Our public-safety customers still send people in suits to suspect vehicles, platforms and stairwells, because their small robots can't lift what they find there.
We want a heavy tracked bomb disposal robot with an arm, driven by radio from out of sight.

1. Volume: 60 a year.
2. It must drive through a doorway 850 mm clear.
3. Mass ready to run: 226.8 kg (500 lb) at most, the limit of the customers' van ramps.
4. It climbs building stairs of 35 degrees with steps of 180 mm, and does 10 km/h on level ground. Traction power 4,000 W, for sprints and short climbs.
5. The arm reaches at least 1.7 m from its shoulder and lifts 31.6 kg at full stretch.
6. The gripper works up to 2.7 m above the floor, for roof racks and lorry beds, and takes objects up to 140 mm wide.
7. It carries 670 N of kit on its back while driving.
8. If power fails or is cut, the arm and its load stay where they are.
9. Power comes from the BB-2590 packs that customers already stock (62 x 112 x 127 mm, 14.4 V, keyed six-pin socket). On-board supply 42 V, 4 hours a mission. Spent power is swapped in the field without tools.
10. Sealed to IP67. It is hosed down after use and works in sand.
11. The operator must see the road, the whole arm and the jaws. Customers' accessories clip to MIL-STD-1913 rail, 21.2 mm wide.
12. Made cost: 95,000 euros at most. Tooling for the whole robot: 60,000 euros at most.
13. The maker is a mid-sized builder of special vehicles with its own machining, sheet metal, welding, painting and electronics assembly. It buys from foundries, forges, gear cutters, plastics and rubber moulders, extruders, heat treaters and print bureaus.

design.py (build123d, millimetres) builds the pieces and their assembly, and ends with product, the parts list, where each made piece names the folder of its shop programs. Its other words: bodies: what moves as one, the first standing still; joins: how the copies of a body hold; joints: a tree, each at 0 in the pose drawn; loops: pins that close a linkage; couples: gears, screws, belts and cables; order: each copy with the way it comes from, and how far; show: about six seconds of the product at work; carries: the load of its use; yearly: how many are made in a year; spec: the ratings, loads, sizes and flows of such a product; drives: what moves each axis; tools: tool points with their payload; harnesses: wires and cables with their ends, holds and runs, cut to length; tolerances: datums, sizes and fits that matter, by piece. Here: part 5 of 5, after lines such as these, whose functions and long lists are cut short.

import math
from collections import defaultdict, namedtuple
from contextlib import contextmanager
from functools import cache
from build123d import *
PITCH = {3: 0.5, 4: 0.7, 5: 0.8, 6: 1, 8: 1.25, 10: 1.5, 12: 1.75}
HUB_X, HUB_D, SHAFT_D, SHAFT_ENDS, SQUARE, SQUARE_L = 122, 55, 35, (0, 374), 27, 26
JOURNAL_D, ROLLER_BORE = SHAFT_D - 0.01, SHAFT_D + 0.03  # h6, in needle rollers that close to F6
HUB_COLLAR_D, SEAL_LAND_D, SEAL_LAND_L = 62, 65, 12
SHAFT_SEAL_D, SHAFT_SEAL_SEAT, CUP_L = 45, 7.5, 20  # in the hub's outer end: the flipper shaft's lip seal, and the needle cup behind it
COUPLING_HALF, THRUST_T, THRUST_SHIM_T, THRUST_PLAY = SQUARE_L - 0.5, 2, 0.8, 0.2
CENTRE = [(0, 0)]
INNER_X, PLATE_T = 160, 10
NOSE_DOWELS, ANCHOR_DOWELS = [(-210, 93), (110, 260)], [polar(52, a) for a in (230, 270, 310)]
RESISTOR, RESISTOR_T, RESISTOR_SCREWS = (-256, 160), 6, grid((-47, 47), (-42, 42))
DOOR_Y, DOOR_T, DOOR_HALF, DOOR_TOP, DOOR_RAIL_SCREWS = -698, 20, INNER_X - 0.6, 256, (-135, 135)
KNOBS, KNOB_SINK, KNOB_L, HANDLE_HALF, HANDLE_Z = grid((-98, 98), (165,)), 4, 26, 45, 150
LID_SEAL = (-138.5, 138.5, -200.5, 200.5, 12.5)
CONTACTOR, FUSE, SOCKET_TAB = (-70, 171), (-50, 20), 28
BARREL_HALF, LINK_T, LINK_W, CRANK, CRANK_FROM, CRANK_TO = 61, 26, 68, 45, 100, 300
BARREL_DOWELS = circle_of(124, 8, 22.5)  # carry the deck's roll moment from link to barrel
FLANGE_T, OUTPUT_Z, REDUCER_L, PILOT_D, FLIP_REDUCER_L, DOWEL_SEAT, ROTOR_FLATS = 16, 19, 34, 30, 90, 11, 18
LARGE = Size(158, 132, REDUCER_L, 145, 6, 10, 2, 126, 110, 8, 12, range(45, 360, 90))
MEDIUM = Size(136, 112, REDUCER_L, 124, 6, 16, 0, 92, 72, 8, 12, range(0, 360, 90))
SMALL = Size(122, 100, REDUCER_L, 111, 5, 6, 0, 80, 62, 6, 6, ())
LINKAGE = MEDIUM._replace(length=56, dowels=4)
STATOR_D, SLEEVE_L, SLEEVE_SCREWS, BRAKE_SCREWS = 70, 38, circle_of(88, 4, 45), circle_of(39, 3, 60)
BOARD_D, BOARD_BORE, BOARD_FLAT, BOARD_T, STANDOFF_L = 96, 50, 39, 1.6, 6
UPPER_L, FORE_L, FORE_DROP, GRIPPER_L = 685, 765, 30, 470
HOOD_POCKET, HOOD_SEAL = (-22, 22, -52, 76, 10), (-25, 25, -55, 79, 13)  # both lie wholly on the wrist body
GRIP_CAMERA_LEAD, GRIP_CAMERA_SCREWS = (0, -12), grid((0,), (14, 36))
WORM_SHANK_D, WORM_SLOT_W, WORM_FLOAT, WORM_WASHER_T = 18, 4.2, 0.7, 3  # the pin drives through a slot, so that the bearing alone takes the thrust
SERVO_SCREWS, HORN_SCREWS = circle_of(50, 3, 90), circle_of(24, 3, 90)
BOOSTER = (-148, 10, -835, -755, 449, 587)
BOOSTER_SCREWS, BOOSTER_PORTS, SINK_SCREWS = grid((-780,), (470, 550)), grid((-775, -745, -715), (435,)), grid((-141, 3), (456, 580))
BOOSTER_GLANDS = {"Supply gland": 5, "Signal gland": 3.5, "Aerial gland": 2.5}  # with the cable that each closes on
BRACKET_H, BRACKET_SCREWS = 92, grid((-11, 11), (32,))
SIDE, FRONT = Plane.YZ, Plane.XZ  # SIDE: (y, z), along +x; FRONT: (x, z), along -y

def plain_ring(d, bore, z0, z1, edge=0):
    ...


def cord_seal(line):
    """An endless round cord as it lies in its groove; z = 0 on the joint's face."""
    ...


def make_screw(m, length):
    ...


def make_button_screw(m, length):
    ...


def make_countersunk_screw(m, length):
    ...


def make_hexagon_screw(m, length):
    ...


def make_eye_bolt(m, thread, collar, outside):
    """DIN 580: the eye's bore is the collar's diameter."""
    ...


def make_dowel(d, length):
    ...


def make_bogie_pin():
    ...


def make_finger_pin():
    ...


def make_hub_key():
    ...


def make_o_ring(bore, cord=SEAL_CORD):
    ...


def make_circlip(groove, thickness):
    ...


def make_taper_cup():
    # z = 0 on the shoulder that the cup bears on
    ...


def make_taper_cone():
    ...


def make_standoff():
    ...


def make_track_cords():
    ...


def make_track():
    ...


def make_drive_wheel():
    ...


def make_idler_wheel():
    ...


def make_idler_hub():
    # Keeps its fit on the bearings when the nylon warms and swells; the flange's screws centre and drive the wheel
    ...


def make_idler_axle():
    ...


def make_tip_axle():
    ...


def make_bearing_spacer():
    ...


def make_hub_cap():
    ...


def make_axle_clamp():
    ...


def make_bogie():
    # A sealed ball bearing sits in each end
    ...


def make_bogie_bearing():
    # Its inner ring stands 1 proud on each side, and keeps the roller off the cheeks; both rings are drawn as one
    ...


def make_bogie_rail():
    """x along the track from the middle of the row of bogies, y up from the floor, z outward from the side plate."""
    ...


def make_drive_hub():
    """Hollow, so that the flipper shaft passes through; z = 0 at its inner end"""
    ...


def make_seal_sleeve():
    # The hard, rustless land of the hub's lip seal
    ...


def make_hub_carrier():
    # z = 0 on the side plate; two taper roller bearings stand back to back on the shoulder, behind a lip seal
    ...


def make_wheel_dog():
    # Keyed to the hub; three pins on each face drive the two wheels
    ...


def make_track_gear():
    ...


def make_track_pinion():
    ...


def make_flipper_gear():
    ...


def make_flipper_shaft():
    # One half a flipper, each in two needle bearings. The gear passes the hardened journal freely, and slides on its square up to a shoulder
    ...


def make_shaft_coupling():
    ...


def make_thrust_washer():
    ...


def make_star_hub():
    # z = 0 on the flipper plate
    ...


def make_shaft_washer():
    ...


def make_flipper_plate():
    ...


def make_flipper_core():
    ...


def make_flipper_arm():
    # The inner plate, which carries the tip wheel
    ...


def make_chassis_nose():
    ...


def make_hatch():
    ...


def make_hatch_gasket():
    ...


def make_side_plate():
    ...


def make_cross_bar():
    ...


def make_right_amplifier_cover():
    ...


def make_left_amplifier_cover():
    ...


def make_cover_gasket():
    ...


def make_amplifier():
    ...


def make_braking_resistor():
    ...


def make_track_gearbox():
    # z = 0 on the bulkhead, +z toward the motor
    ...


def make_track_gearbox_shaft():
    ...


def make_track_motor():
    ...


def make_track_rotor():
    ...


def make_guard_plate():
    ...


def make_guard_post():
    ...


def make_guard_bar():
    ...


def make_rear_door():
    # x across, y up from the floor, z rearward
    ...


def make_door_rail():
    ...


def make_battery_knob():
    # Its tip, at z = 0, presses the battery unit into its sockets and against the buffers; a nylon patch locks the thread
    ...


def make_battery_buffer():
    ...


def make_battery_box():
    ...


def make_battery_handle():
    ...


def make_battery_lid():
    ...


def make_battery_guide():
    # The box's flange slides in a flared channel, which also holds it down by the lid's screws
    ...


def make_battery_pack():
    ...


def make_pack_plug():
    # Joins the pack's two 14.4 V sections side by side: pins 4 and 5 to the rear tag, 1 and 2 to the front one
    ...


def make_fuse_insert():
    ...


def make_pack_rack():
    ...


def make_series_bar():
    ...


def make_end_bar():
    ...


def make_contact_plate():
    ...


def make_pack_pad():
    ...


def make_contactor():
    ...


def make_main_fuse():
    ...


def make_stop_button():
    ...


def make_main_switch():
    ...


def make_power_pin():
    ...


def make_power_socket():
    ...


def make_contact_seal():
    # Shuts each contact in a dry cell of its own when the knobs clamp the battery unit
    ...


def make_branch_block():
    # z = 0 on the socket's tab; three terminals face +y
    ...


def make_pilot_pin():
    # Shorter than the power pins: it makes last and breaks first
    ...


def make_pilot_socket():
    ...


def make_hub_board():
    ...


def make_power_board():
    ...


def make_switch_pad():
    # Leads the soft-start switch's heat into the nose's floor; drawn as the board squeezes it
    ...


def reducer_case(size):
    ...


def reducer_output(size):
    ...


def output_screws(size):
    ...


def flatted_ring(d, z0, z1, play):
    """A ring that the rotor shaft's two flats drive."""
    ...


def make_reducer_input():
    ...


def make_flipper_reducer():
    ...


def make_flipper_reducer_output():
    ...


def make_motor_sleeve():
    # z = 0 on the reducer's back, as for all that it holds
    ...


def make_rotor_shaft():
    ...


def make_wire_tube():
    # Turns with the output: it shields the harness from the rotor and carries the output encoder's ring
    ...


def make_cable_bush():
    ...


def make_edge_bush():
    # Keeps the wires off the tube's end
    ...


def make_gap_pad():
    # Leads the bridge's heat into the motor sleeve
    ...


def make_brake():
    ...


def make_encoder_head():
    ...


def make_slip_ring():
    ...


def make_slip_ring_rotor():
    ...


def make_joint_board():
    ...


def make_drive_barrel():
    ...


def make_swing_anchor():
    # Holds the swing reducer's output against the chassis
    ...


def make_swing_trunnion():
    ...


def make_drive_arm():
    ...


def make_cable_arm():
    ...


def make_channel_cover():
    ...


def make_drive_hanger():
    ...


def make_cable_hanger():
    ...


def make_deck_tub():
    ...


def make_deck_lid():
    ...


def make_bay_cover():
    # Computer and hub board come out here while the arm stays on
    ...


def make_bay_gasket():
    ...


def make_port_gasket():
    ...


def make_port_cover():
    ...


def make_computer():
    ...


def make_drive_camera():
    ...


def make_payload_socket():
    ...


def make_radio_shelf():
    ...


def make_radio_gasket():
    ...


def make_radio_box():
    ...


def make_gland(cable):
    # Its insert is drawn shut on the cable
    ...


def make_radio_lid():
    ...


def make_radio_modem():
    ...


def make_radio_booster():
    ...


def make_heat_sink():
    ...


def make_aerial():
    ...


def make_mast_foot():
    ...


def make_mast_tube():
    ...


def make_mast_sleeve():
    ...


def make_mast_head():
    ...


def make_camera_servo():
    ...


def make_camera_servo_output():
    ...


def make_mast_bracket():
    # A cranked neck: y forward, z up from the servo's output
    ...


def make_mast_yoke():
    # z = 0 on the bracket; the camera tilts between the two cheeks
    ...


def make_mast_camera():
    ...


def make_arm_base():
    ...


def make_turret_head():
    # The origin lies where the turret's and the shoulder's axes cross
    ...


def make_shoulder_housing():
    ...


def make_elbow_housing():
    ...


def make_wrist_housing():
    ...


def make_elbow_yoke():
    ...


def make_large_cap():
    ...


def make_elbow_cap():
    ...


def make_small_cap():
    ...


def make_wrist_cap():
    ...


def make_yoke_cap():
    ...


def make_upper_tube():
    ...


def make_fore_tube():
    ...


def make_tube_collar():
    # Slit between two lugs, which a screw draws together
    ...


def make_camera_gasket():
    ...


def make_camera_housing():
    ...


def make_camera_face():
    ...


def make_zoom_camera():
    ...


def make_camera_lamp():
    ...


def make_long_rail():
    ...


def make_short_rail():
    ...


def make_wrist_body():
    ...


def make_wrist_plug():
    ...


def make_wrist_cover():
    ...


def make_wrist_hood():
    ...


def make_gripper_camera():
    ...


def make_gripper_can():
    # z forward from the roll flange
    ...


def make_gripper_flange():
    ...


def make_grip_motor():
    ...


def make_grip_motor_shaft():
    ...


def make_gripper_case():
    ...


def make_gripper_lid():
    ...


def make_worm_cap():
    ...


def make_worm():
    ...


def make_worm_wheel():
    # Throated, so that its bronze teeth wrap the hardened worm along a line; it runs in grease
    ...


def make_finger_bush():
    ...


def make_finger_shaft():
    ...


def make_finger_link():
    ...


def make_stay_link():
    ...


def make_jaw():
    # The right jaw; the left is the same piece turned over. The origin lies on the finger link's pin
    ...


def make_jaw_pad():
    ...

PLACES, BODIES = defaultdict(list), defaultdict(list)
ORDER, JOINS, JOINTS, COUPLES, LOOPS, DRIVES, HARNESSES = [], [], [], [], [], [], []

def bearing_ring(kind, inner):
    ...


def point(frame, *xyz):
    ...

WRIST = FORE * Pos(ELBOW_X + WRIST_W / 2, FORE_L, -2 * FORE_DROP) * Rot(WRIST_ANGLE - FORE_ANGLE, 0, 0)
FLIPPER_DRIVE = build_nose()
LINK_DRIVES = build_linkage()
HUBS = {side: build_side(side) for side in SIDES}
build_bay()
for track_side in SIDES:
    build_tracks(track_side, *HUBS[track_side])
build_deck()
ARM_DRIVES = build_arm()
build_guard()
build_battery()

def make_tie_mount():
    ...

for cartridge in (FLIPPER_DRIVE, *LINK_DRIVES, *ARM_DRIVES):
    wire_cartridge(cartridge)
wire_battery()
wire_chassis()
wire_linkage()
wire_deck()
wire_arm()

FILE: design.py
# ---------------------------------------------------------------- parts list
# Screws are black, 12.9 (button and countersunk heads 10.9), with a sealing thread lock, which also shuts the holes that are tapped through
# Caps, battery lid, hood, mast foot, servos, cameras and lamp have O-rings, and service covers gaskets. Side plates, hub carriers, links, channel cover, housings, deck lid,
# arm base, turret head, camera housing, booster, the gripper's flange, case, lid and worm cap, and screw heads on outer walls sit on flange sealant, which isn't drawn
TAN, DARK_TAN, BLACK, GREY, WHITE = "#b8a07a paint", "#5f574b paint", "#26262a paint", "#3f4044 paint", "#d9d7cd plastic"
ANODISED = "#26262a anodised"
ALU, SHEET, CAST, STRONG = "aluminium 6061-T6", "aluminium 5052-H32", "aluminium A356", "aluminium 7075-T6"
ALLOY, STAINLESS, ACETAL, BRONZE = "alloy steel 42CrMo4", "stainless steel 303", "acetal (POM)", "phosphor bronze"
MADE = {
    (CAST, TAN): "Chassis nose, Right amplifier cover, Left amplifier cover, Battery box, Arm base, Shoulder housing, Elbow yoke, Elbow housing",
    (CAST, BLACK): "Wrist housing",
    (ALU, TAN): "Side plate, Cross bar, Flipper plate, Flipper core, Flipper arm, Guard plate, Guard post, Guard bar, Drive barrel, Drive arm, Cable arm, "
                "Door rail, Drive hanger, Cable hanger, Deck lid, Bay cover, Turret head, Large cap, Elbow cap, Yoke cap, Upper tube, Fore tube, Camera housing, Camera face",
    (ALU, DARK_TAN): "Tube collar, Deck tub, Bogie rail, Radio shelf",
    (ALU, GREY): "Rear door, Radio lid, Wrist cover",
    (ALU, BLACK): "Small cap, Wrist cap",
    (ALU, ANODISED): "Hub cap, Idler hub, Hub carrier, Wheel dog, Radio box, Heat sink, Mast foot, Mast tube, Mast sleeve, Mast head, Mast bracket, Wrist body, Wrist hood, Long rail, Short rail, "
                     "Gripper can, Gripper flange",
    (STRONG, ANODISED): "Gripper case, Gripper lid, Worm cap, Axle clamp, Finger link, Stay link, Jaw, Swing anchor, Swing trunnion",
    (ALU, "aluminium"): "Motor sleeve, Bearing spacer",
    (SHEET, TAN): "Hatch, Battery lid, Channel cover, Port cover",
    (ALLOY, "blackened steel"): "Drive hub, Flipper shaft, Shaft coupling, Track gear, Track pinion, Rotor shaft, Finger shaft",
    (ALLOY, "steel"): "Worm",
    ("case-hardening steel 16MnCr5", "blackened steel"): "Flipper gear",
    ("stainless steel 420", "stainless steel"): "Seal sleeve",
    (ALLOY, "zinc steel"): "Star hub",
    (STAINLESS, "stainless steel"): "Idler axle, Tip axle",
    (STAINLESS, TAN): "Battery knob",
    (STAINLESS, "blackened steel"): "Shaft washer",
    ("stainless steel 304", "stainless steel"): "Wire tube, Battery handle",
    (BRONZE, "bronze"): "Thrust washer, Finger bush, Worm wheel",
    ("PA6", WHITE): "Idler wheel, Drive wheel",
    (ACETAL, "#2c2c2c plastic"): "Bogie, Battery guide",
    ("ABS V0", "black plastic"): "Contact plate, Pack rack",
    ("copper", "copper"): "Series bar, End bar",
    ("rubber NR", "#cdb890 plastic"): "Track",
    ("rubber EPDM", "black rubber"): "Cover gasket, Hatch gasket, Bay gasket, Port gasket, Radio gasket, Camera gasket, Contact seal, Jaw pad",
    ("foam", "black rubber"): "Pack pad",
    ("FR4", "green plastic"): "Joint board, Hub board, Power board",
}


def threads(points, m, z0, z1, plane=Plane.XY, male=False, pitch=None):
    return [{"male": male, "d": m, "pitch": pitch or PITCH[m], "from": point(plane.location, *p, z0), "to": point(plane.location, *p, z1)} for p in points]


def unit(name, finish, *members, material="steel", **more):
    """The pieces (name, grams, threads) of one bought unit."""
    return {piece: {"bought": name, "finish": finish, "material": material, "grams": grams, **({"threads": sum(cut, [])} if cut else {}), **more} for piece, grams, *cut in members}


def reducer_unit(prefix, size, rating, *grams):
    return unit(f"hollow-shaft reducer in a sealed crossed roller bearing, {rating}", "#45413c paint",
                (f"{prefix} reducer", grams[0], threads(SLEEVE_SCREWS, 4, size.length, size.length - 10)),
                (f"{prefix} reducer output", grams[1], threads(output_screws(size), size.output_screw, -OUTPUT_Z, 0)), (f"{prefix} reducer input", grams[2]))


STANDARDS = {"Screw": "ISO4762", "Button screw": "ISO7380", "Countersunk screw": "ISO10642", "Hexagon screw": "ISO4017", "O-ring": "ORING"}
BOUGHT = {
    **{name: {"bought": f"{STANDARDS[name.rpartition(' ')[0]]} {name.split()[-1]}"} for name in PLACES if name.rpartition(" ")[0] in STANDARDS},
    **unit("sealed ball bearing 6005-2RS C3, 25 x 47 x 12", "steel", ("Bearing 6005 inner", 27), ("Bearing 6005 outer", 53)),  # those of the wheels run in water and sand; both rings are pressed
    **unit("ball bearing 6804-2Z C3, 20 x 32 x 7", "steel", ("Bearing 6804 inner", 7), ("Bearing 6804 outer", 11)),  # both rings are pressed, which takes up the extra clearance
    **{name: {"bought": f"dowel pin ISO 8734 {name[6:]}", "finish": "steel", "material": "steel"} for name in PLACES if name.startswith("Dowel ")},
    "Hub key": {"bought": "parallel key DIN 6885 B 16x10x20", "finish": "steel", "material": "steel"},
    "Dog pin": {"bought": "dowel pin ISO 8734 12x50", "finish": "steel", "material": "steel"},
    "Worm pin": {"bought": "coiled spring pin ISO 8748 4x18", "finish": "steel", "material": "spring steel"},
    "Fuse insert": {"bought": "INSERT M4x4"},
    "Battery buffer": {"bought": "FOOT 25x10"},
    **unit("keyed six-pin plug for the BB-2590, floating, with two brass solder tags, 20 A", "black plastic", ("Pack plug", 6), material="brass"),
    **unit("endless rubberised aramid cord ply 85 x 1.5 x 2042, 100 kN", "#c9b037 plastic", ("Track cords", 310), material="fabric"),
    **unit("eye bolt DIN 580 M8", "stainless steel", ("Eye bolt", 55, threads(CENTRE, 8, 0, -13, male=True))),
    **unit("eye bolt DIN 580 M12", "stainless steel", ("Base eye bolt", 180, threads(CENTRE, 12, 0, -20.5, male=True))),
    **unit("endless round sealing cord 2 mm, EPDM 60 Shore A, 1335 long", "black rubber", ("Battery gasket", 5), material="rubber EPDM"),
    **unit("endless round sealing cord 2 mm, EPDM 60 Shore A, 346 long", "black rubber", ("Hood gasket", 1.3), material="rubber EPDM"),
    **unit("laminated stainless shim ring 35 x 50, 1.5 thick in leaves of 0.05, peeled to fit", "stainless steel", ("Thrust shim", 8), material="stainless steel 304"),
    **unit("washer ISO 7093 6.4 x 18 x 1.6", "blackened steel", ("Washer M6", 3)),
    **unit("hardened washer 6.4 x 20 x 3, 45 HRC", "blackened steel", ("Worm washer", 7)),
    **unit("taper roller bearing 32911, 55 x 80 x 17", "steel", ("Bearing 32911 inner", 180), ("Bearing 32911 outer", 90)),
    **unit("shim ring DIN 988 55 x 68 x 0.5", "steel", ("Hub shim", 5)),
    **unit("sealed stainless ball bearing 6900-2RS with extended inner ring, 10 x 22 x 6/8", "stainless steel", ("Bearing 6900", 10)),
    **unit("needle roller bearing NK35/20", "steel", ("Shaft bearing", 70)),
    **unit("double-row angular contact ball bearing 3202-2RS, 15 x 35 x 15.9", "steel", ("Bearing 3202 inner", 21), ("Bearing 3202 outer", 45)),
    **unit("sealed needle roller bearing HK3520-2RS", "steel", ("Needle bearing", 45)),
    **unit("double-lip shaft seal 65 x 80 x 7", "black rubber", ("Hub seal", 30), material="rubber NBR"),
    **unit("double-lip shaft seal 35 x 45 x 7", "black rubber", ("Shaft seal", 9), material="rubber NBR"),
    **unit("double-lip shaft seal 30 x 47 x 7", "black rubber", ("Link seal", 14), material="rubber NBR"),
    **unit("end cap seal 75 x 7", "black rubber", ("Wrist plug", 35), material="rubber NBR"),
    **unit("circlip (retaining clip) DIN 471 55x2", "blackened steel", ("Circlip", 11), material="spring steel", flexible=True),
    **unit("circlip (retaining clip) DIN 471 35x1.5", "blackened steel", ("Pinion circlip", 4), material="spring steel", flexible=True),
    **unit("stainless shoulder screw ISO 7379 10x80 M8, thread shortened to 10", "stainless steel", ("Bogie pin", 62, threads(CENTRE, 8, -80, -90, male=True))),
    **unit("shoulder screw ISO 7379 8x20 M6", "blackened steel", ("Finger pin", 15, threads(CENTRE, 6, -20, -31, male=True))),
    **unit("hexagon standoff M3x6, male-female", "brass", ("Standoff", 1, threads(CENTRE, 3, 0, -5, male=True), threads(CENTRE, 3, STANDOFF_L, 0.8)), material="brass"),
    **reducer_unit("Large", LARGE, "compound planetary 3000:1, 65% efficient, 1200 Nm at 2.5 rpm, 1800 Nm peak, static tilting moment 2500 Nm", 2800, 2000, 80),
    **reducer_unit("Linkage", LINKAGE, "compound planetary 5000:1, 65% efficient, 2000 Nm at 1.5 rpm, 3000 Nm peak", 3050, 2200, 80),
    **reducer_unit("Medium", MEDIUM, "compound planetary 1700:1, 65% efficient, 650 Nm, with slip clutch", 2400, 1200, 80),
    **reducer_unit("Small", SMALL, "planetary and strain wave stages 1200:1, 200 Nm", 900, 520, 60),
    **unit("planetary gearbox 1700:1, 650 Nm running, 1300 Nm static, with slip clutch set to 1300 Nm", "steel",
           ("Flipper reducer", 4600, threads(SLEEVE_SCREWS, 4, FLIP_REDUCER_L, FLIP_REDUCER_L - 10)), ("Flipper reducer output", 1100), ("Flipper reducer input", 80)),
    **unit("frameless brushless motor 70 x 24, 42 V 500 W, 0.64 Nm at 12.8 A and 7500 rpm, 1 Nm peak at 20 A", "copper", ("Motor stator", 330), ("Motor rotor", 130)),
    **unit("frameless brushless motor 70 x 14, 42 V 150 W, 0.3 Nm, 12000 rpm", "copper", ("Wrist motor stator", 180), ("Wrist motor rotor", 70)),
    **unit("spring-applied brake 42 V 5 W, 0.8 Nm", "blackened steel", ("Brake", 110), ("Brake disc", 15)),
    **unit("dual absolute ring encoder 3.3 V, 19 bit, with push-on nylon hubs", "black plastic", ("Encoder head", 12), ("Encoder rotor ring", 5), ("Encoder output ring", 7), material="PA6"),
    **unit("capsule slip ring, 4 x 10 A and 10 x 2 A", "black plastic", ("Slip ring", 35), ("Slip ring rotor", 15), material="PA6"),
    **unit("brushless track motor 2000 W, 3.4 Nm at 57 A to 5600 rpm, 8 Nm peak, 9600 rpm at most, with planetary gearbox 16:1, spring-applied brake, encoder and 10 mm2 leads", "#303034 paint", ("Track gearbox", 2600), ("Track gearbox shaft", 300),
           ("Track motor", 1900), ("Track rotor", 900)),
    **unit("flat brushless motor 42 V 70 W with encoder and sealed strain wave gearhead 100:1, 10 Nm, 25 Nm peak", "steel", ("Grip motor", 620), ("Grip motor shaft", 40)),
    **unit("adhesive cable tie mount 19 x 19", "black plastic", ("Tie mount", 0.6), material="PA6"),
    **unit("split cable grommet 12 x 5", "black rubber", ("Cable bush", 1), material="rubber EPDM"),
    **unit("nylon edge bush 12 x 9.5", "black plastic", ("Edge bush", 0.5), material="PA6"),
    **unit("self-adhesive thermal gap pad 16 x 12, 6 W/mK", "#8fa3b8 plastic", ("Gap pad", 3), material="silicone"),
    **unit("soft self-adhesive thermal gap pad 46 x 20 x 6.5, insulating, 6 W/mK", "#8fa3b8 plastic", ("Switch pad", 18), material="silicone"),
    **{gland: {"bought": "cable gland M12x1.5 with sealing ring, IP68, " + ("for cables of 3 to 7" if cable > 3 else "with reducing insert for cables of 1 to 5"), "finish": "black plastic", "material": "PA6", "grams": 4,
               "threads": threads(CENTRE, 12, 0, -6, male=True, pitch=1.5)} for gland, cable in BOOSTER_GLANDS.items()},
    **unit("servo amplifier 42 V 60 A, 90 A peak, with boost converter, 76 A screw terminals, isolated CAN, safe torque off input and 54 V brake chopper", "aluminium", ("Amplifier", 900), material="aluminium"),
    **unit("flat braking resistor 3.3 ohm on a thermal pad, for pulses of 3 kJ", "aluminium", ("Braking resistor", 150, threads(RESISTOR_SCREWS, 4, 0, -RESISTOR_T)), material="aluminium"),
    **unit("BB-2590 lithium-ion battery pack 14.4 V 20 Ah, with protection and thermistor", "#8a7d5c plastic", ("Battery pack", 1400), material="ABS"),
    **unit("sealed contactor 150 A, coil 42 V 3 W with 1 s on-delay", "black plastic", ("Contactor", 330), material="PA6"),
    **unit("bolt-down slow fuse 58 V 80 A in holder, with 2 A auxiliary fuse", "black plastic", ("Main fuse", 50), material="PA6"),
    **unit("latching emergency stop switch 22 mm, IP67", "#c0281e plastic", ("Stop button", 45, threads(CENTRE, 22, 0, -12, male=True, pitch=1)), material="PA6"),
    **unit("rotary on-off switch 22 mm, IP67", "black plastic", ("Main switch", 40, threads(CENTRE, 22, 0, -12, male=True, pitch=1)), material="PA6"),
    **unit("ring nut M22x1", "black plastic", ("Stop button nut", 3, threads(CENTRE, 22, 0, -5, pitch=1)), material="PA6"),
    **unit("insulated blind-mate power pin 8 mm, 120 A, potted, with panel seal", "black plastic", ("Power pin", 25, threads(CENTRE, 20, 0, -12, male=True, pitch=1.5)), material="PA6"),
    **unit("insulated blind-mate power socket 8 mm, 120 A, floating 1.5 each way, with panel seal and tapped copper tab", "black plastic",
           ("Power socket", 30, threads(CENTRE, 20, 0, -18, male=True, pitch=1.5), threads([(0, -SOCKET_TAB)], 5, -2, 4, FRONT)), material="PA6"),
    **unit("three-way fuse block with screw terminals and cartridge fuses 58 V: 50, 40 and 50 A", "black plastic", ("Fuse block", 50), material="PA6"),
    **unit("three-way screw terminal block 120 A", "black plastic", ("Return block", 40), material="PA6"),
    **unit("two-pole blind-mate pilot pin M12, 3 A, with panel seal", "black plastic", ("Pilot pin", 8, threads(CENTRE, 12, 0, -12, male=True, pitch=1)), material="PA6"),
    **unit("two-pole touch-proof pilot socket M12, 3 A, floating 1.5 each way, with panel seal", "black plastic", ("Pilot socket", 8, threads(CENTRE, 12, 0, -14, male=True, pitch=1)), material="PA6"),
    **unit("rugged computer with inertial unit, eight-port 100BASE-T1 switch, balanced video input and CAN, 42 V 25 W", "#303034 paint", ("Computer", 600), material="aluminium"),
    **unit("sealed drive camera with lamp ring, M24, 42 V 4 W", "black plastic", ("Drive camera", 60, threads(CENTRE, 24, 0, -32, male=True, pitch=1.5)), material="aluminium"),

    **unit("sealed payload socket with panel seal, M24", "#45413c paint", ("Payload socket", 45, threads(CENTRE, 24, 0, -32, male=True, pitch=1.5)), material="aluminium"),
    **unit("mesh radio modem 2.4 and 4.9 GHz with two switched 100BASE-T1 ports, 42 V 12 W", "aluminium", ("Radio modem", 300), material="aluminium"),
    **unit("sealed radio power amplifier 42 V 30 W", BLACK, ("Radio booster", 2100, threads(SINK_SCREWS, 4, -BOOSTER[2], -BOOSTER[2] - 10, FRONT),
                                                             threads(BOOSTER_SCREWS, 6, BOOSTER[1], BOOSTER[1] - 12, SIDE)), material="aluminium"),
    **unit("whip aerial on sealed bulkhead base", "black rubber", ("Aerial", 70, threads(CENTRE, 12, 0, -14, male=True, pitch=1.5))),
    **unit("hollow IP67 servo actuator with slip ring and two switched 100BASE-T1 ports, 42 V 10 W, 3 Nm", "#45413c paint", ("Camera servo", 170), ("Camera servo output", 50, threads(HORN_SCREWS, 4, 9, -1))),
    **unit("sealed day and thermal camera in a motor-driven tilting yoke with M8 socket, 42 V 10 W", "#38373d paint", ("Mast yoke", 400, threads(BRACKET_SCREWS, 5, 0, 10)), ("Mast camera", 1200), material="aluminium"),
    **unit("sealed gripper camera with lamp and balanced video output, 42 V 6 W", BLACK, ("Gripper camera", 480, threads(GRIP_CAMERA_SCREWS, 5, 0, 10)), material="aluminium"),
    **unit("sealed zoom camera module 42 V 5 W", "black plastic", ("Zoom camera", 330), material="aluminium"),
    **unit("sealed LED lamp 42 V 8 W", "black plastic", ("Camera lamp", 40), material="aluminium"),
}
PIECES = {name: {"folder": name.lower().replace(" ", "_"), "material": material, "finish": finish} for (material, finish), names in MADE.items() for name in names.split(", ")}
PIECES["Battery knob"]["threads"] = threads(CENTRE, 12, 0, 22, male=True)
PIECES["Rear door"]["threads"] = threads(KNOBS, 12, 0, DOOR_T - KNOB_SINK - 4)


def true_position(zone, points, heights, plane=Plane.XY):
    return {"features": [{"at": point(plane.location, *p, z), "position": zone} for z in heights for p in points]}


# Dowel holes that meet between two made pieces
TOLERANCES = {
    "Chassis nose": true_position(0.05, NOSE_DOWELS, (5 - INNER_X, INNER_X - 5), SIDE),
    "Side plate": true_position(0.05, NOSE_DOWELS, (5,)),
    "Drive barrel": true_position(0.025, BARREL_DOWELS, (5 - BARREL_HALF, BARREL_HALF - 5)),
    **{link: true_position(0.025, BARREL_DOWELS, (5,)) for link in ("Drive arm", "Cable arm", "Drive hanger", "Cable hanger")},
}


def copies(name, piece):
    return [frame * piece for frame in PLACES[name]]


def parents_first(joints):
    rooted, ordered = {"chassis"}, []
    while len(ordered) < len(joints):
        ordered += [joint for joint in joints if joint["on"] in rooted and joint not in ordered]
        rooted |= {joint["moves"] for joint in ordered}
    return ordered


if __name__ == "__main__":
    assembly = Compound(children=[
        *copies("Chassis nose", make_chassis_nose()),  # Chassis nose
        *copies("Shaft bearing", plain_ring(45, ROLLER_BORE, 0, 20, 0.3)),  # Shaft bearing
        *copies("Dowel 8x20", make_dowel(8, 20)),  # Dowel 8x20
        *copies("Switch pad", make_switch_pad()),  # Switch pad
        *copies("Standoff", make_standoff()),  # Standoff
        *copies("Power board", make_power_board()),  # Power board
        *copies("Screw M3x6", make_screw(3, 6)),  # Screw M3x6
        *copies("Pilot pin", make_pilot_pin()),  # Pilot pin
        *copies("Power socket", make_power_socket()),  # Power socket
        *copies("Return block", make_branch_block()),  # Return block
        *copies("Screw M5x12", make_screw(5, 12)),  # Screw M5x12
        *copies("Fuse block", make_branch_block()),  # Fuse block
        *copies("Track gearbox", make_track_gearbox()),  # Track gearbox
        *copies("Track gearbox shaft", make_track_gearbox_shaft()),  # Track gearbox shaft
        *copies("Track motor", make_track_motor()),  # Track motor
        *copies("Track rotor", make_track_rotor()),  # Track rotor
        *copies("Track pinion", make_track_pinion()),  # Track pinion
        *copies("Screw M8x16", make_screw(8, 16)),  # Screw M8x16
        *copies("Flipper shaft", make_flipper_shaft()),  # Flipper shaft
        *copies("Thrust washer", make_thrust_washer()),  # Thrust washer
        *copies("Thrust shim", plain_ring(50, 35.2, 0, THRUST_SHIM_T)),  # Thrust shim
        *copies("Shaft coupling", make_shaft_coupling()),  # Shaft coupling
        *copies("Flipper reducer", make_flipper_reducer()),  # Flipper reducer
        *copies("Flipper reducer output", make_flipper_reducer_output()),  # Flipper reducer output
        *copies("Flipper reducer input", make_reducer_input()),  # Flipper reducer input
        *copies("Wire tube", make_wire_tube()),  # Wire tube
        *copies("Rotor shaft", make_rotor_shaft()),  # Rotor shaft
        *copies("Motor rotor", plain_ring(41, 22, 5, 27)),  # Motor rotor
        *copies("Motor sleeve", make_motor_sleeve()),  # Motor sleeve
        *copies("Bearing 6804 inner", bearing_ring("6804", inner=True)),  # Bearing 6804 inner
        *copies("Bearing 6804 outer", bearing_ring("6804", inner=False)),  # Bearing 6804 outer
        *copies("Motor stator", plain_ring(STATOR_D, 42, 3, 27)),  # Motor stator
        *copies("Screw M4x12", make_screw(4, 12)),  # Screw M4x12
        *copies("Brake", make_brake()),  # Brake
        *copies("Brake disc", flatted_ring(33, 8.3, 11.7, 0.05)),  # Brake disc
        *copies("Encoder head", make_encoder_head()),  # Encoder head
        *copies("Encoder rotor ring", flatted_ring(30, 14.5, 16.5, -0.07)),  # Encoder rotor ring
        *copies("Encoder output ring", plain_ring(30, 13.92, 17, 19.5)),  # Encoder output ring
        *copies("Screw M3x25", make_screw(3, 25)),  # Screw M3x25
        *copies("Gap pad", make_gap_pad()),  # Gap pad
        *copies("Joint board", make_joint_board()),  # Joint board
        *copies("Flipper gear", make_flipper_gear()),  # Flipper gear
        *copies("Pinion circlip", make_circlip(33, 1.5)),  # Pinion circlip
        *copies("Button screw M8x16", make_button_screw(8, 16)),  # Button screw M8x16
        *copies("Drive barrel", make_drive_barrel()),  # Drive barrel
        *copies("Drive arm", make_drive_arm()),  # Drive arm
        *copies("Dowel 6x20", make_dowel(6, 20)),  # Dowel 6x20
        *copies("Linkage reducer", reducer_case(LINKAGE)),  # Linkage reducer
        *copies("Linkage reducer output", reducer_output(LINKAGE)),  # Linkage reducer output
        *copies("Linkage reducer input", make_reducer_input()),  # Linkage reducer input
        *copies("Screw M6x45", make_screw(6, 45)),  # Screw M6x45
        *copies("Drive hanger", make_drive_hanger()),  # Drive hanger
        *copies("Dowel 10x26", make_dowel(10, 26)),  # Dowel 10x26
        *copies("Cable hanger", make_cable_hanger()),  # Cable hanger
        *copies("Screw M6x30", make_screw(6, 30)),  # Screw M6x30
        *copies("Bearing 6005 inner", bearing_ring("6005", inner=True)),  # Bearing 6005 inner
        *copies("Bearing 6005 outer", bearing_ring("6005", inner=False)),  # Bearing 6005 outer
        *copies("Link seal", plain_ring(47.2, 29.8, 0, 7)),  # Link seal
        *copies("Screw M8x30", make_screw(8, 30)),  # Screw M8x30
        *copies("Cable arm", make_cable_arm()),  # Cable arm
        *copies("Channel cover", make_channel_cover()),  # Channel cover
        *copies("Button screw M4x8", make_button_screw(4, 8)),  # Button screw M4x8
        *copies("Swing anchor", make_swing_anchor()),  # Swing anchor
        *copies("Swing trunnion", make_swing_trunnion()),  # Swing trunnion
        *copies("Screw M8x25", make_screw(8, 25)),  # Screw M8x25
        *copies("Side plate", make_side_plate()),  # Side plate
        *copies("Hub carrier", make_hub_carrier()),  # Hub carrier
        *copies("Drive hub", make_drive_hub()),  # Drive hub
        *copies("Seal sleeve", make_seal_sleeve()),  # Seal sleeve
        *copies("Bearing 32911 inner", make_taper_cone()),  # Bearing 32911 inner
        *copies("Bearing 32911 outer", make_taper_cup()),  # Bearing 32911 outer
        *copies("Hub seal", plain_ring(80.3, SEAL_LAND_D - 0.4, 0, 7, 0.5)),  # Hub seal
        *copies("Screw M6x16", make_screw(6, 16)),  # Screw M6x16
        *copies("Needle bearing", plain_ring(42, ROLLER_BORE, 0, CUP_L)),  # Needle bearing
        *copies("Shaft seal", plain_ring(SHAFT_SEAL_D + 0.3, SHAFT_D - 0.4, 0, 7, 0.5)),  # Shaft seal
        *copies("Hub shim", plain_ring(68, 55.1, -0.5, 0)),  # Hub shim
        *copies("Hub key", make_hub_key()),  # Hub key
        *copies("Track gear", make_track_gear()),  # Track gear
        *copies("Circlip", make_circlip(52, 2)),  # Circlip
        *copies("Bogie rail", make_bogie_rail()),  # Bogie rail
        *copies("Screw M6x25", make_screw(6, 25)),  # Screw M6x25
        *copies("Bogie", make_bogie()),  # Bogie
        *copies("Bearing 6900", make_bogie_bearing()),  # Bearing 6900
        *copies("Bogie pin", make_bogie_pin()),  # Bogie pin
        *copies("Battery guide", make_battery_guide()),  # Battery guide
        *copies("Screw M5x20", make_screw(5, 20)),  # Screw M5x20
        *copies("Guard post", make_guard_post()),  # Guard post
        *copies("Button screw M8x20", make_button_screw(8, 20)),  # Button screw M8x20
        *copies("Idler axle", make_idler_axle()),  # Idler axle
        *copies("Idler wheel", make_idler_wheel()),  # Idler wheel
        *copies("Idler hub", make_idler_hub()),  # Idler hub
        *copies("Countersunk screw M4x16", make_countersunk_screw(4, 16)),  # Countersunk screw M4x16
        *copies("Bearing spacer", make_bearing_spacer()),  # Bearing spacer
        *copies("Hub cap", make_hub_cap()),  # Hub cap
        *copies("Button screw M10x20", make_button_screw(10, 20)),  # Button screw M10x20
        *copies("Axle clamp", make_axle_clamp()),  # Axle clamp
        *copies("Countersunk screw M10x25", make_countersunk_screw(10, 25)),  # Countersunk screw M10x25
        *copies("Hexagon screw M5x40", make_hexagon_screw(5, 40)),  # Hexagon screw M5x40
        *copies("Button screw M6x20", make_button_screw(6, 20)),  # Button screw M6x20
        *copies("Amplifier", make_amplifier()),  # Amplifier
        *copies("Hatch gasket", make_hatch_gasket()),  # Hatch gasket
        *copies("Hatch", make_hatch()),  # Hatch
        *copies("Button screw M4x12", make_button_screw(4, 12)),  # Button screw M4x12
        *copies("Battery buffer", make_battery_buffer()),  # Battery buffer
        *copies("Cross bar", make_cross_bar()),  # Cross bar
        *copies("Button screw M8x25", make_button_screw(8, 25)),  # Button screw M8x25
        *copies("Drive wheel", make_drive_wheel()),  # Drive wheel
        *copies("Wheel dog", make_wheel_dog()),  # Wheel dog
        *copies("Dog pin", plain_ring(12, 0, 0, 50, 0.8)),  # Dog pin
        *copies("Track", make_track()),  # Track
        *copies("Track cords", make_track_cords()),  # Track cords
        *copies("Cover gasket", make_cover_gasket()),  # Cover gasket
        *copies("Right amplifier cover", make_right_amplifier_cover()),  # Right amplifier cover
        *copies("Screw M6x55", make_screw(6, 55)),  # Screw M6x55
        *copies("Flipper plate", make_flipper_plate()),  # Flipper plate
        *copies("Star hub", make_star_hub()),  # Star hub
        *copies("Countersunk screw M6x16", make_countersunk_screw(6, 16)),  # Countersunk screw M6x16
        *copies("Flipper core", make_flipper_core()),  # Flipper core
        *copies("Flipper arm", make_flipper_arm()),  # Flipper arm
        *copies("Screw M6x95", make_screw(6, 95)),  # Screw M6x95
        *copies("Tip axle", make_tip_axle()),  # Tip axle
        *copies("Shaft washer", make_shaft_washer()),  # Shaft washer
        *copies("Left amplifier cover", make_left_amplifier_cover()),  # Left amplifier cover
        *copies("Braking resistor", make_braking_resistor()),  # Braking resistor
        *copies("Deck tub", make_deck_tub()),  # Deck tub
        *copies("Hub board", make_hub_board()),  # Hub board
        *copies("Computer", make_computer()),  # Computer
        *copies("Drive camera", make_drive_camera()),  # Drive camera
        *copies("Payload socket", make_payload_socket()),  # Payload socket
        *copies("Radio shelf", make_radio_shelf()),  # Radio shelf
        *copies("Radio box", make_radio_box()),  # Radio box
        *copies("O-ring 24x2", make_o_ring(24)),  # O-ring 24x2
        *copies("O-ring 54x2", make_o_ring(54)),  # O-ring 54x2
        *copies("O-ring 39x2", make_o_ring(39)),  # O-ring 39x2
        *copies("Screw M6x20", make_screw(6, 20)),  # Screw M6x20
        *copies("Screw M10x55", make_screw(10, 55)),  # Screw M10x55
        *copies("Mast foot", make_mast_foot()),  # Mast foot
        *copies("Mast tube", make_mast_tube()),  # Mast tube
        *copies("Mast sleeve", make_mast_sleeve()),  # Mast sleeve
        *copies("Mast head", make_mast_head()),  # Mast head
        *copies("Camera servo", make_camera_servo()),  # Camera servo
        *copies("Camera servo output", make_camera_servo_output()),  # Camera servo output
        *copies("Button screw M4x10", make_button_screw(4, 10)),  # Button screw M4x10
        *copies("Mast bracket", make_mast_bracket()),  # Mast bracket
        *copies("Mast yoke", make_mast_yoke()),  # Mast yoke
        *copies("Mast camera", make_mast_camera()),  # Mast camera
        *copies("Button screw M5x12", make_button_screw(5, 12)),  # Button screw M5x12
        *copies("Aerial", make_aerial()),  # Aerial
        *copies("Supply gland", make_gland(BOOSTER_GLANDS["Supply gland"])),  # Supply gland
        *copies("Signal gland", make_gland(BOOSTER_GLANDS["Signal gland"])),  # Signal gland
        *copies("Aerial gland", make_gland(BOOSTER_GLANDS["Aerial gland"])),  # Aerial gland
        *copies("Radio booster", make_radio_booster()),  # Radio booster
        *copies("Heat sink", make_heat_sink()),  # Heat sink
        *copies("Radio modem", make_radio_modem()),  # Radio modem
        *copies("Radio gasket", make_radio_gasket()),  # Radio gasket
        *copies("Radio lid", make_radio_lid()),  # Radio lid
        *copies("Screw M4x20", make_screw(4, 20)),  # Screw M4x20
        *copies("Deck lid", make_deck_lid()),  # Deck lid
        *copies("Bay gasket", make_bay_gasket()),  # Bay gasket
        *copies("Bay cover", make_bay_cover()),  # Bay cover
        *copies("Stop button", make_stop_button()),  # Stop button
        *copies("Stop button nut", plain_ring(28, 22, -5, 0)),  # Stop button nut
        *copies("Main switch", make_main_switch()),  # Main switch
        *copies("Port gasket", make_port_gasket()),  # Port gasket
        *copies("Port cover", make_port_cover()),  # Port cover
        *copies("Arm base", make_arm_base()),  # Arm base
        *copies("Large reducer", reducer_case(LARGE)),  # Large reducer
        *copies("Large reducer output", reducer_output(LARGE)),  # Large reducer output
        *copies("Large reducer input", make_reducer_input()),  # Large reducer input
        *copies("Slip ring", make_slip_ring()),  # Slip ring
        *copies("Slip ring rotor", make_slip_ring_rotor()),  # Slip ring rotor
        *copies("Screw M3x30", make_screw(3, 30)),  # Screw M3x30
        *copies("Cable bush", make_cable_bush()),  # Cable bush
        *copies("Dowel 10x20", make_dowel(10, 20)),  # Dowel 10x20
        *copies("Large cap", make_large_cap()),  # Large cap
        *copies("O-ring 128x2", make_o_ring(128)),  # O-ring 128x2
        *copies("Base eye bolt", make_eye_bolt(12, 20.5, 30, 54)),  # Base eye bolt
        *copies("Eye bolt", make_eye_bolt(8, 13, 20, 36)),  # Eye bolt
        *copies("Screw M12x40", make_screw(12, 40)),  # Screw M12x40
        *copies("Turret head", make_turret_head()),  # Turret head
        *copies("Screw M8x20", make_screw(8, 20)),  # Screw M8x20
        *copies("Upper tube", make_upper_tube()),  # Upper tube
        *copies("Tube collar", make_tube_collar()),  # Tube collar
        *copies("Shoulder housing", make_shoulder_housing()),  # Shoulder housing
        *copies("Screw M5x25", make_screw(5, 25)),  # Screw M5x25
        *copies("Button screw M6x16", make_button_screw(6, 16)),  # Button screw M6x16
        *copies("Elbow yoke", make_elbow_yoke()),  # Elbow yoke
        *copies("Edge bush", make_edge_bush()),  # Edge bush
        *copies("Fore tube", make_fore_tube()),  # Fore tube
        *copies("Elbow housing", make_elbow_housing()),  # Elbow housing
        *copies("Wrist housing", make_wrist_housing()),  # Wrist housing
        *copies("Medium reducer", reducer_case(MEDIUM)),  # Medium reducer
        *copies("Medium reducer output", reducer_output(MEDIUM)),  # Medium reducer output
        *copies("Medium reducer input", make_reducer_input()),  # Medium reducer input
        *copies("Small reducer", reducer_case(SMALL)),  # Small reducer
        *copies("Small reducer output", reducer_output(SMALL)),  # Small reducer output
        *copies("Small reducer input", make_reducer_input()),  # Small reducer input
        *copies("Wrist motor rotor", plain_ring(41, 22, 15, 27)),  # Wrist motor rotor
        *copies("Wrist motor stator", plain_ring(STATOR_D, 42, 13, 27)),  # Wrist motor stator
        *copies("Wrist body", make_wrist_body()),  # Wrist body
        *copies("Gripper can", make_gripper_can()),  # Gripper can
        *copies("Gripper case", make_gripper_case()),  # Gripper case
        *copies("Worm", make_worm()),  # Worm
        *copies("Bearing 3202 inner", bearing_ring("3202", inner=True)),  # Bearing 3202 inner
        *copies("Bearing 3202 outer", bearing_ring("3202", inner=False)),  # Bearing 3202 outer
        *copies("Worm washer", plain_ring(20, 6.4, 0, WORM_WASHER_T)),  # Worm washer
        *copies("Washer M6", plain_ring(18, 6.4, 0, 1.6)),  # Washer M6
        *copies("Button screw M6x12", make_button_screw(6, 12)),  # Button screw M6x12
        *copies("Worm cap", make_worm_cap()),  # Worm cap
        *copies("Gripper flange", make_gripper_flange()),  # Gripper flange
        *copies("Grip motor", make_grip_motor()),  # Grip motor
        *copies("Grip motor shaft", make_grip_motor_shaft()),  # Grip motor shaft
        *copies("Worm pin", plain_ring(4.09, 1.8, 0, WORM_SHANK_D, 0.3)),  # Worm pin
        *copies("Finger bush", make_finger_bush()),  # Finger bush
        *copies("Finger shaft", make_finger_shaft()),  # Finger shaft
        *copies("Worm wheel", make_worm_wheel()),  # Worm wheel
        *copies("O-ring 15x1.5", make_o_ring(15, 1.5)),  # O-ring 15x1.5
        *copies("Gripper lid", make_gripper_lid()),  # Gripper lid
        *copies("Finger link", make_finger_link()),  # Finger link
        *copies("Stay link", make_stay_link()),  # Stay link
        *copies("Finger pin", make_finger_pin()),  # Finger pin
        *copies("Jaw", make_jaw()),  # Jaw
        *copies("Jaw pad", make_jaw_pad()),  # Jaw pad
        *copies("Screw M5x16", make_screw(5, 16)),  # Screw M5x16
        *copies("Wrist hood", make_wrist_hood()),  # Wrist hood
        *copies("Hood gasket", cord_seal(HOOD_SEAL)),  # Hood gasket
        *copies("O-ring 14x2", make_o_ring(14)),  # O-ring 14x2
        *copies("Gripper camera", make_gripper_camera()),  # Gripper camera
        *copies("Wrist plug", make_wrist_plug()),  # Wrist plug
        *copies("Wrist cover", make_wrist_cover()),  # Wrist cover
        *copies("Long rail", make_long_rail()),  # Long rail
        *copies("Wrist cap", make_wrist_cap()),  # Wrist cap
        *copies("O-ring 96x2", make_o_ring(96)),  # O-ring 96x2
        *copies("Yoke cap", make_yoke_cap()),  # Yoke cap
        *copies("O-ring 92x2", make_o_ring(92)),  # O-ring 92x2
        *copies("Elbow cap", make_elbow_cap()),  # Elbow cap
        *copies("O-ring 108x2", make_o_ring(108)),  # O-ring 108x2
        *copies("O-ring 57x2", make_o_ring(57)),  # O-ring 57x2
        *copies("O-ring 23x2", make_o_ring(23)),  # O-ring 23x2
        *copies("Small cap", make_small_cap()),  # Small cap
        *copies("Camera housing", make_camera_housing()),  # Camera housing
        *copies("Camera gasket", make_camera_gasket()),  # Camera gasket
        *copies("Camera face", make_camera_face()),  # Camera face
        *copies("Zoom camera", make_zoom_camera()),  # Zoom camera
        *copies("Screw M3x8", make_screw(3, 8)),  # Screw M3x8
        *copies("Camera lamp", make_camera_lamp()),  # Camera lamp
        *copies("Short rail", make_short_rail()),  # Short rail
        *copies("Screw M4x8", make_screw(4, 8)),  # Screw M4x8
        *copies("Guard plate", make_guard_plate()),  # Guard plate
        *copies("Guard bar", make_guard_bar()),  # Guard bar
        *copies("Battery box", make_battery_box()),  # Battery box
        *copies("Battery handle", make_battery_handle()),  # Battery handle
        *copies("Power pin", make_power_pin()),  # Power pin
        *copies("Pilot socket", make_pilot_socket()),  # Pilot socket
        *copies("Contact seal", make_contact_seal()),  # Contact seal
        *copies("Contactor", make_contactor()),  # Contactor
        *copies("Pack rack", make_pack_rack()),  # Pack rack
        *copies("Battery pack", make_battery_pack()),  # Battery pack
        *copies("End bar", make_end_bar()),  # End bar
        *copies("Pack plug", make_pack_plug()),  # Pack plug
        *copies("Series bar", make_series_bar()),  # Series bar
        *copies("Contact plate", make_contact_plate()),  # Contact plate
        *copies("Fuse insert", make_fuse_insert()),  # Fuse insert
        *copies("Main fuse", make_main_fuse()),  # Main fuse
        *copies("Pack pad", make_pack_pad()),  # Pack pad
        *copies("Battery gasket", cord_seal(LID_SEAL)),  # Battery gasket
        *copies("Battery lid", make_battery_lid()),  # Battery lid
        *copies("Button screw M5x10", make_button_screw(5, 10)),  # Button screw M5x10
        *copies("Rear door", make_rear_door()),  # Rear door
        *copies("Door rail", make_door_rail()),  # Door rail
        *copies("Button screw M6x35", make_button_screw(6, 35)),  # Button screw M6x35
        *copies("Battery knob", make_battery_knob()),  # Battery knob
        *copies("Tie mount", make_tie_mount()),  # Tie mount
    ])

product = {
    "name": "Heavy tracked bomb disposal robot",
    "yearly": 60,
    "pieces": PIECES | BOUGHT,
    "bodies": dict(BODIES),
    "joins": JOINS,
    "joints": parents_first(JOINTS),
    "couples": COUPLES,
    "loops": LOOPS,
    "drives": DRIVES,
    "tools": [{"on": "Jaw-1", "at": point(WRIST, 0, GRIPPER_L - 60, 0), "payload_kg": 31.6}],
    "carries": [{"on": ["Bay cover-1"], "newtons": 670}],
    "harnesses": HARNESSES,
    "order": ORDER,
    "tolerances": TOLERANCES,
    "spec": {"size": [767, None, None], "grams": 226800, "volts": 42, "watts": 4000, "ip": 67, "run_hours": 4},
    "show": [
        {"move": {"right track": -180, "left track": -180, "shoulder": 25, "elbow": 45, "mast pan": 60}, "seconds": 1},
        {"move": {"right track": -300, "left track": -300, "flippers": 40}, "seconds": 0.7},
        {"move": {"right track": -420, "left track": -420, "flippers": 0}, "seconds": 0.7},
        {"move": {"turret": 15, "shoulder": -75, "elbow": 55, "wrist pitch": -15, "grip": 45, "camera tilt": -55, "mast pan": 0}, "seconds": 1.6},
        {"move": {"grip": 0}, "seconds": 0.6},
        {"move": {"swing": 60, "tilt": 60, "shoulder": -45, "elbow": 85, "wrist pitch": -25, "wrist roll": 180, "turret": -40, "camera tilt": 0}, "seconds": 1.8},
        {"move": {"swing": 0, "tilt": 0, "shoulder": 0, "elbow": 0, "wrist pitch": 0, "wrist roll": 0, "turret": 0}, "seconds": 1.6},
    ],
}
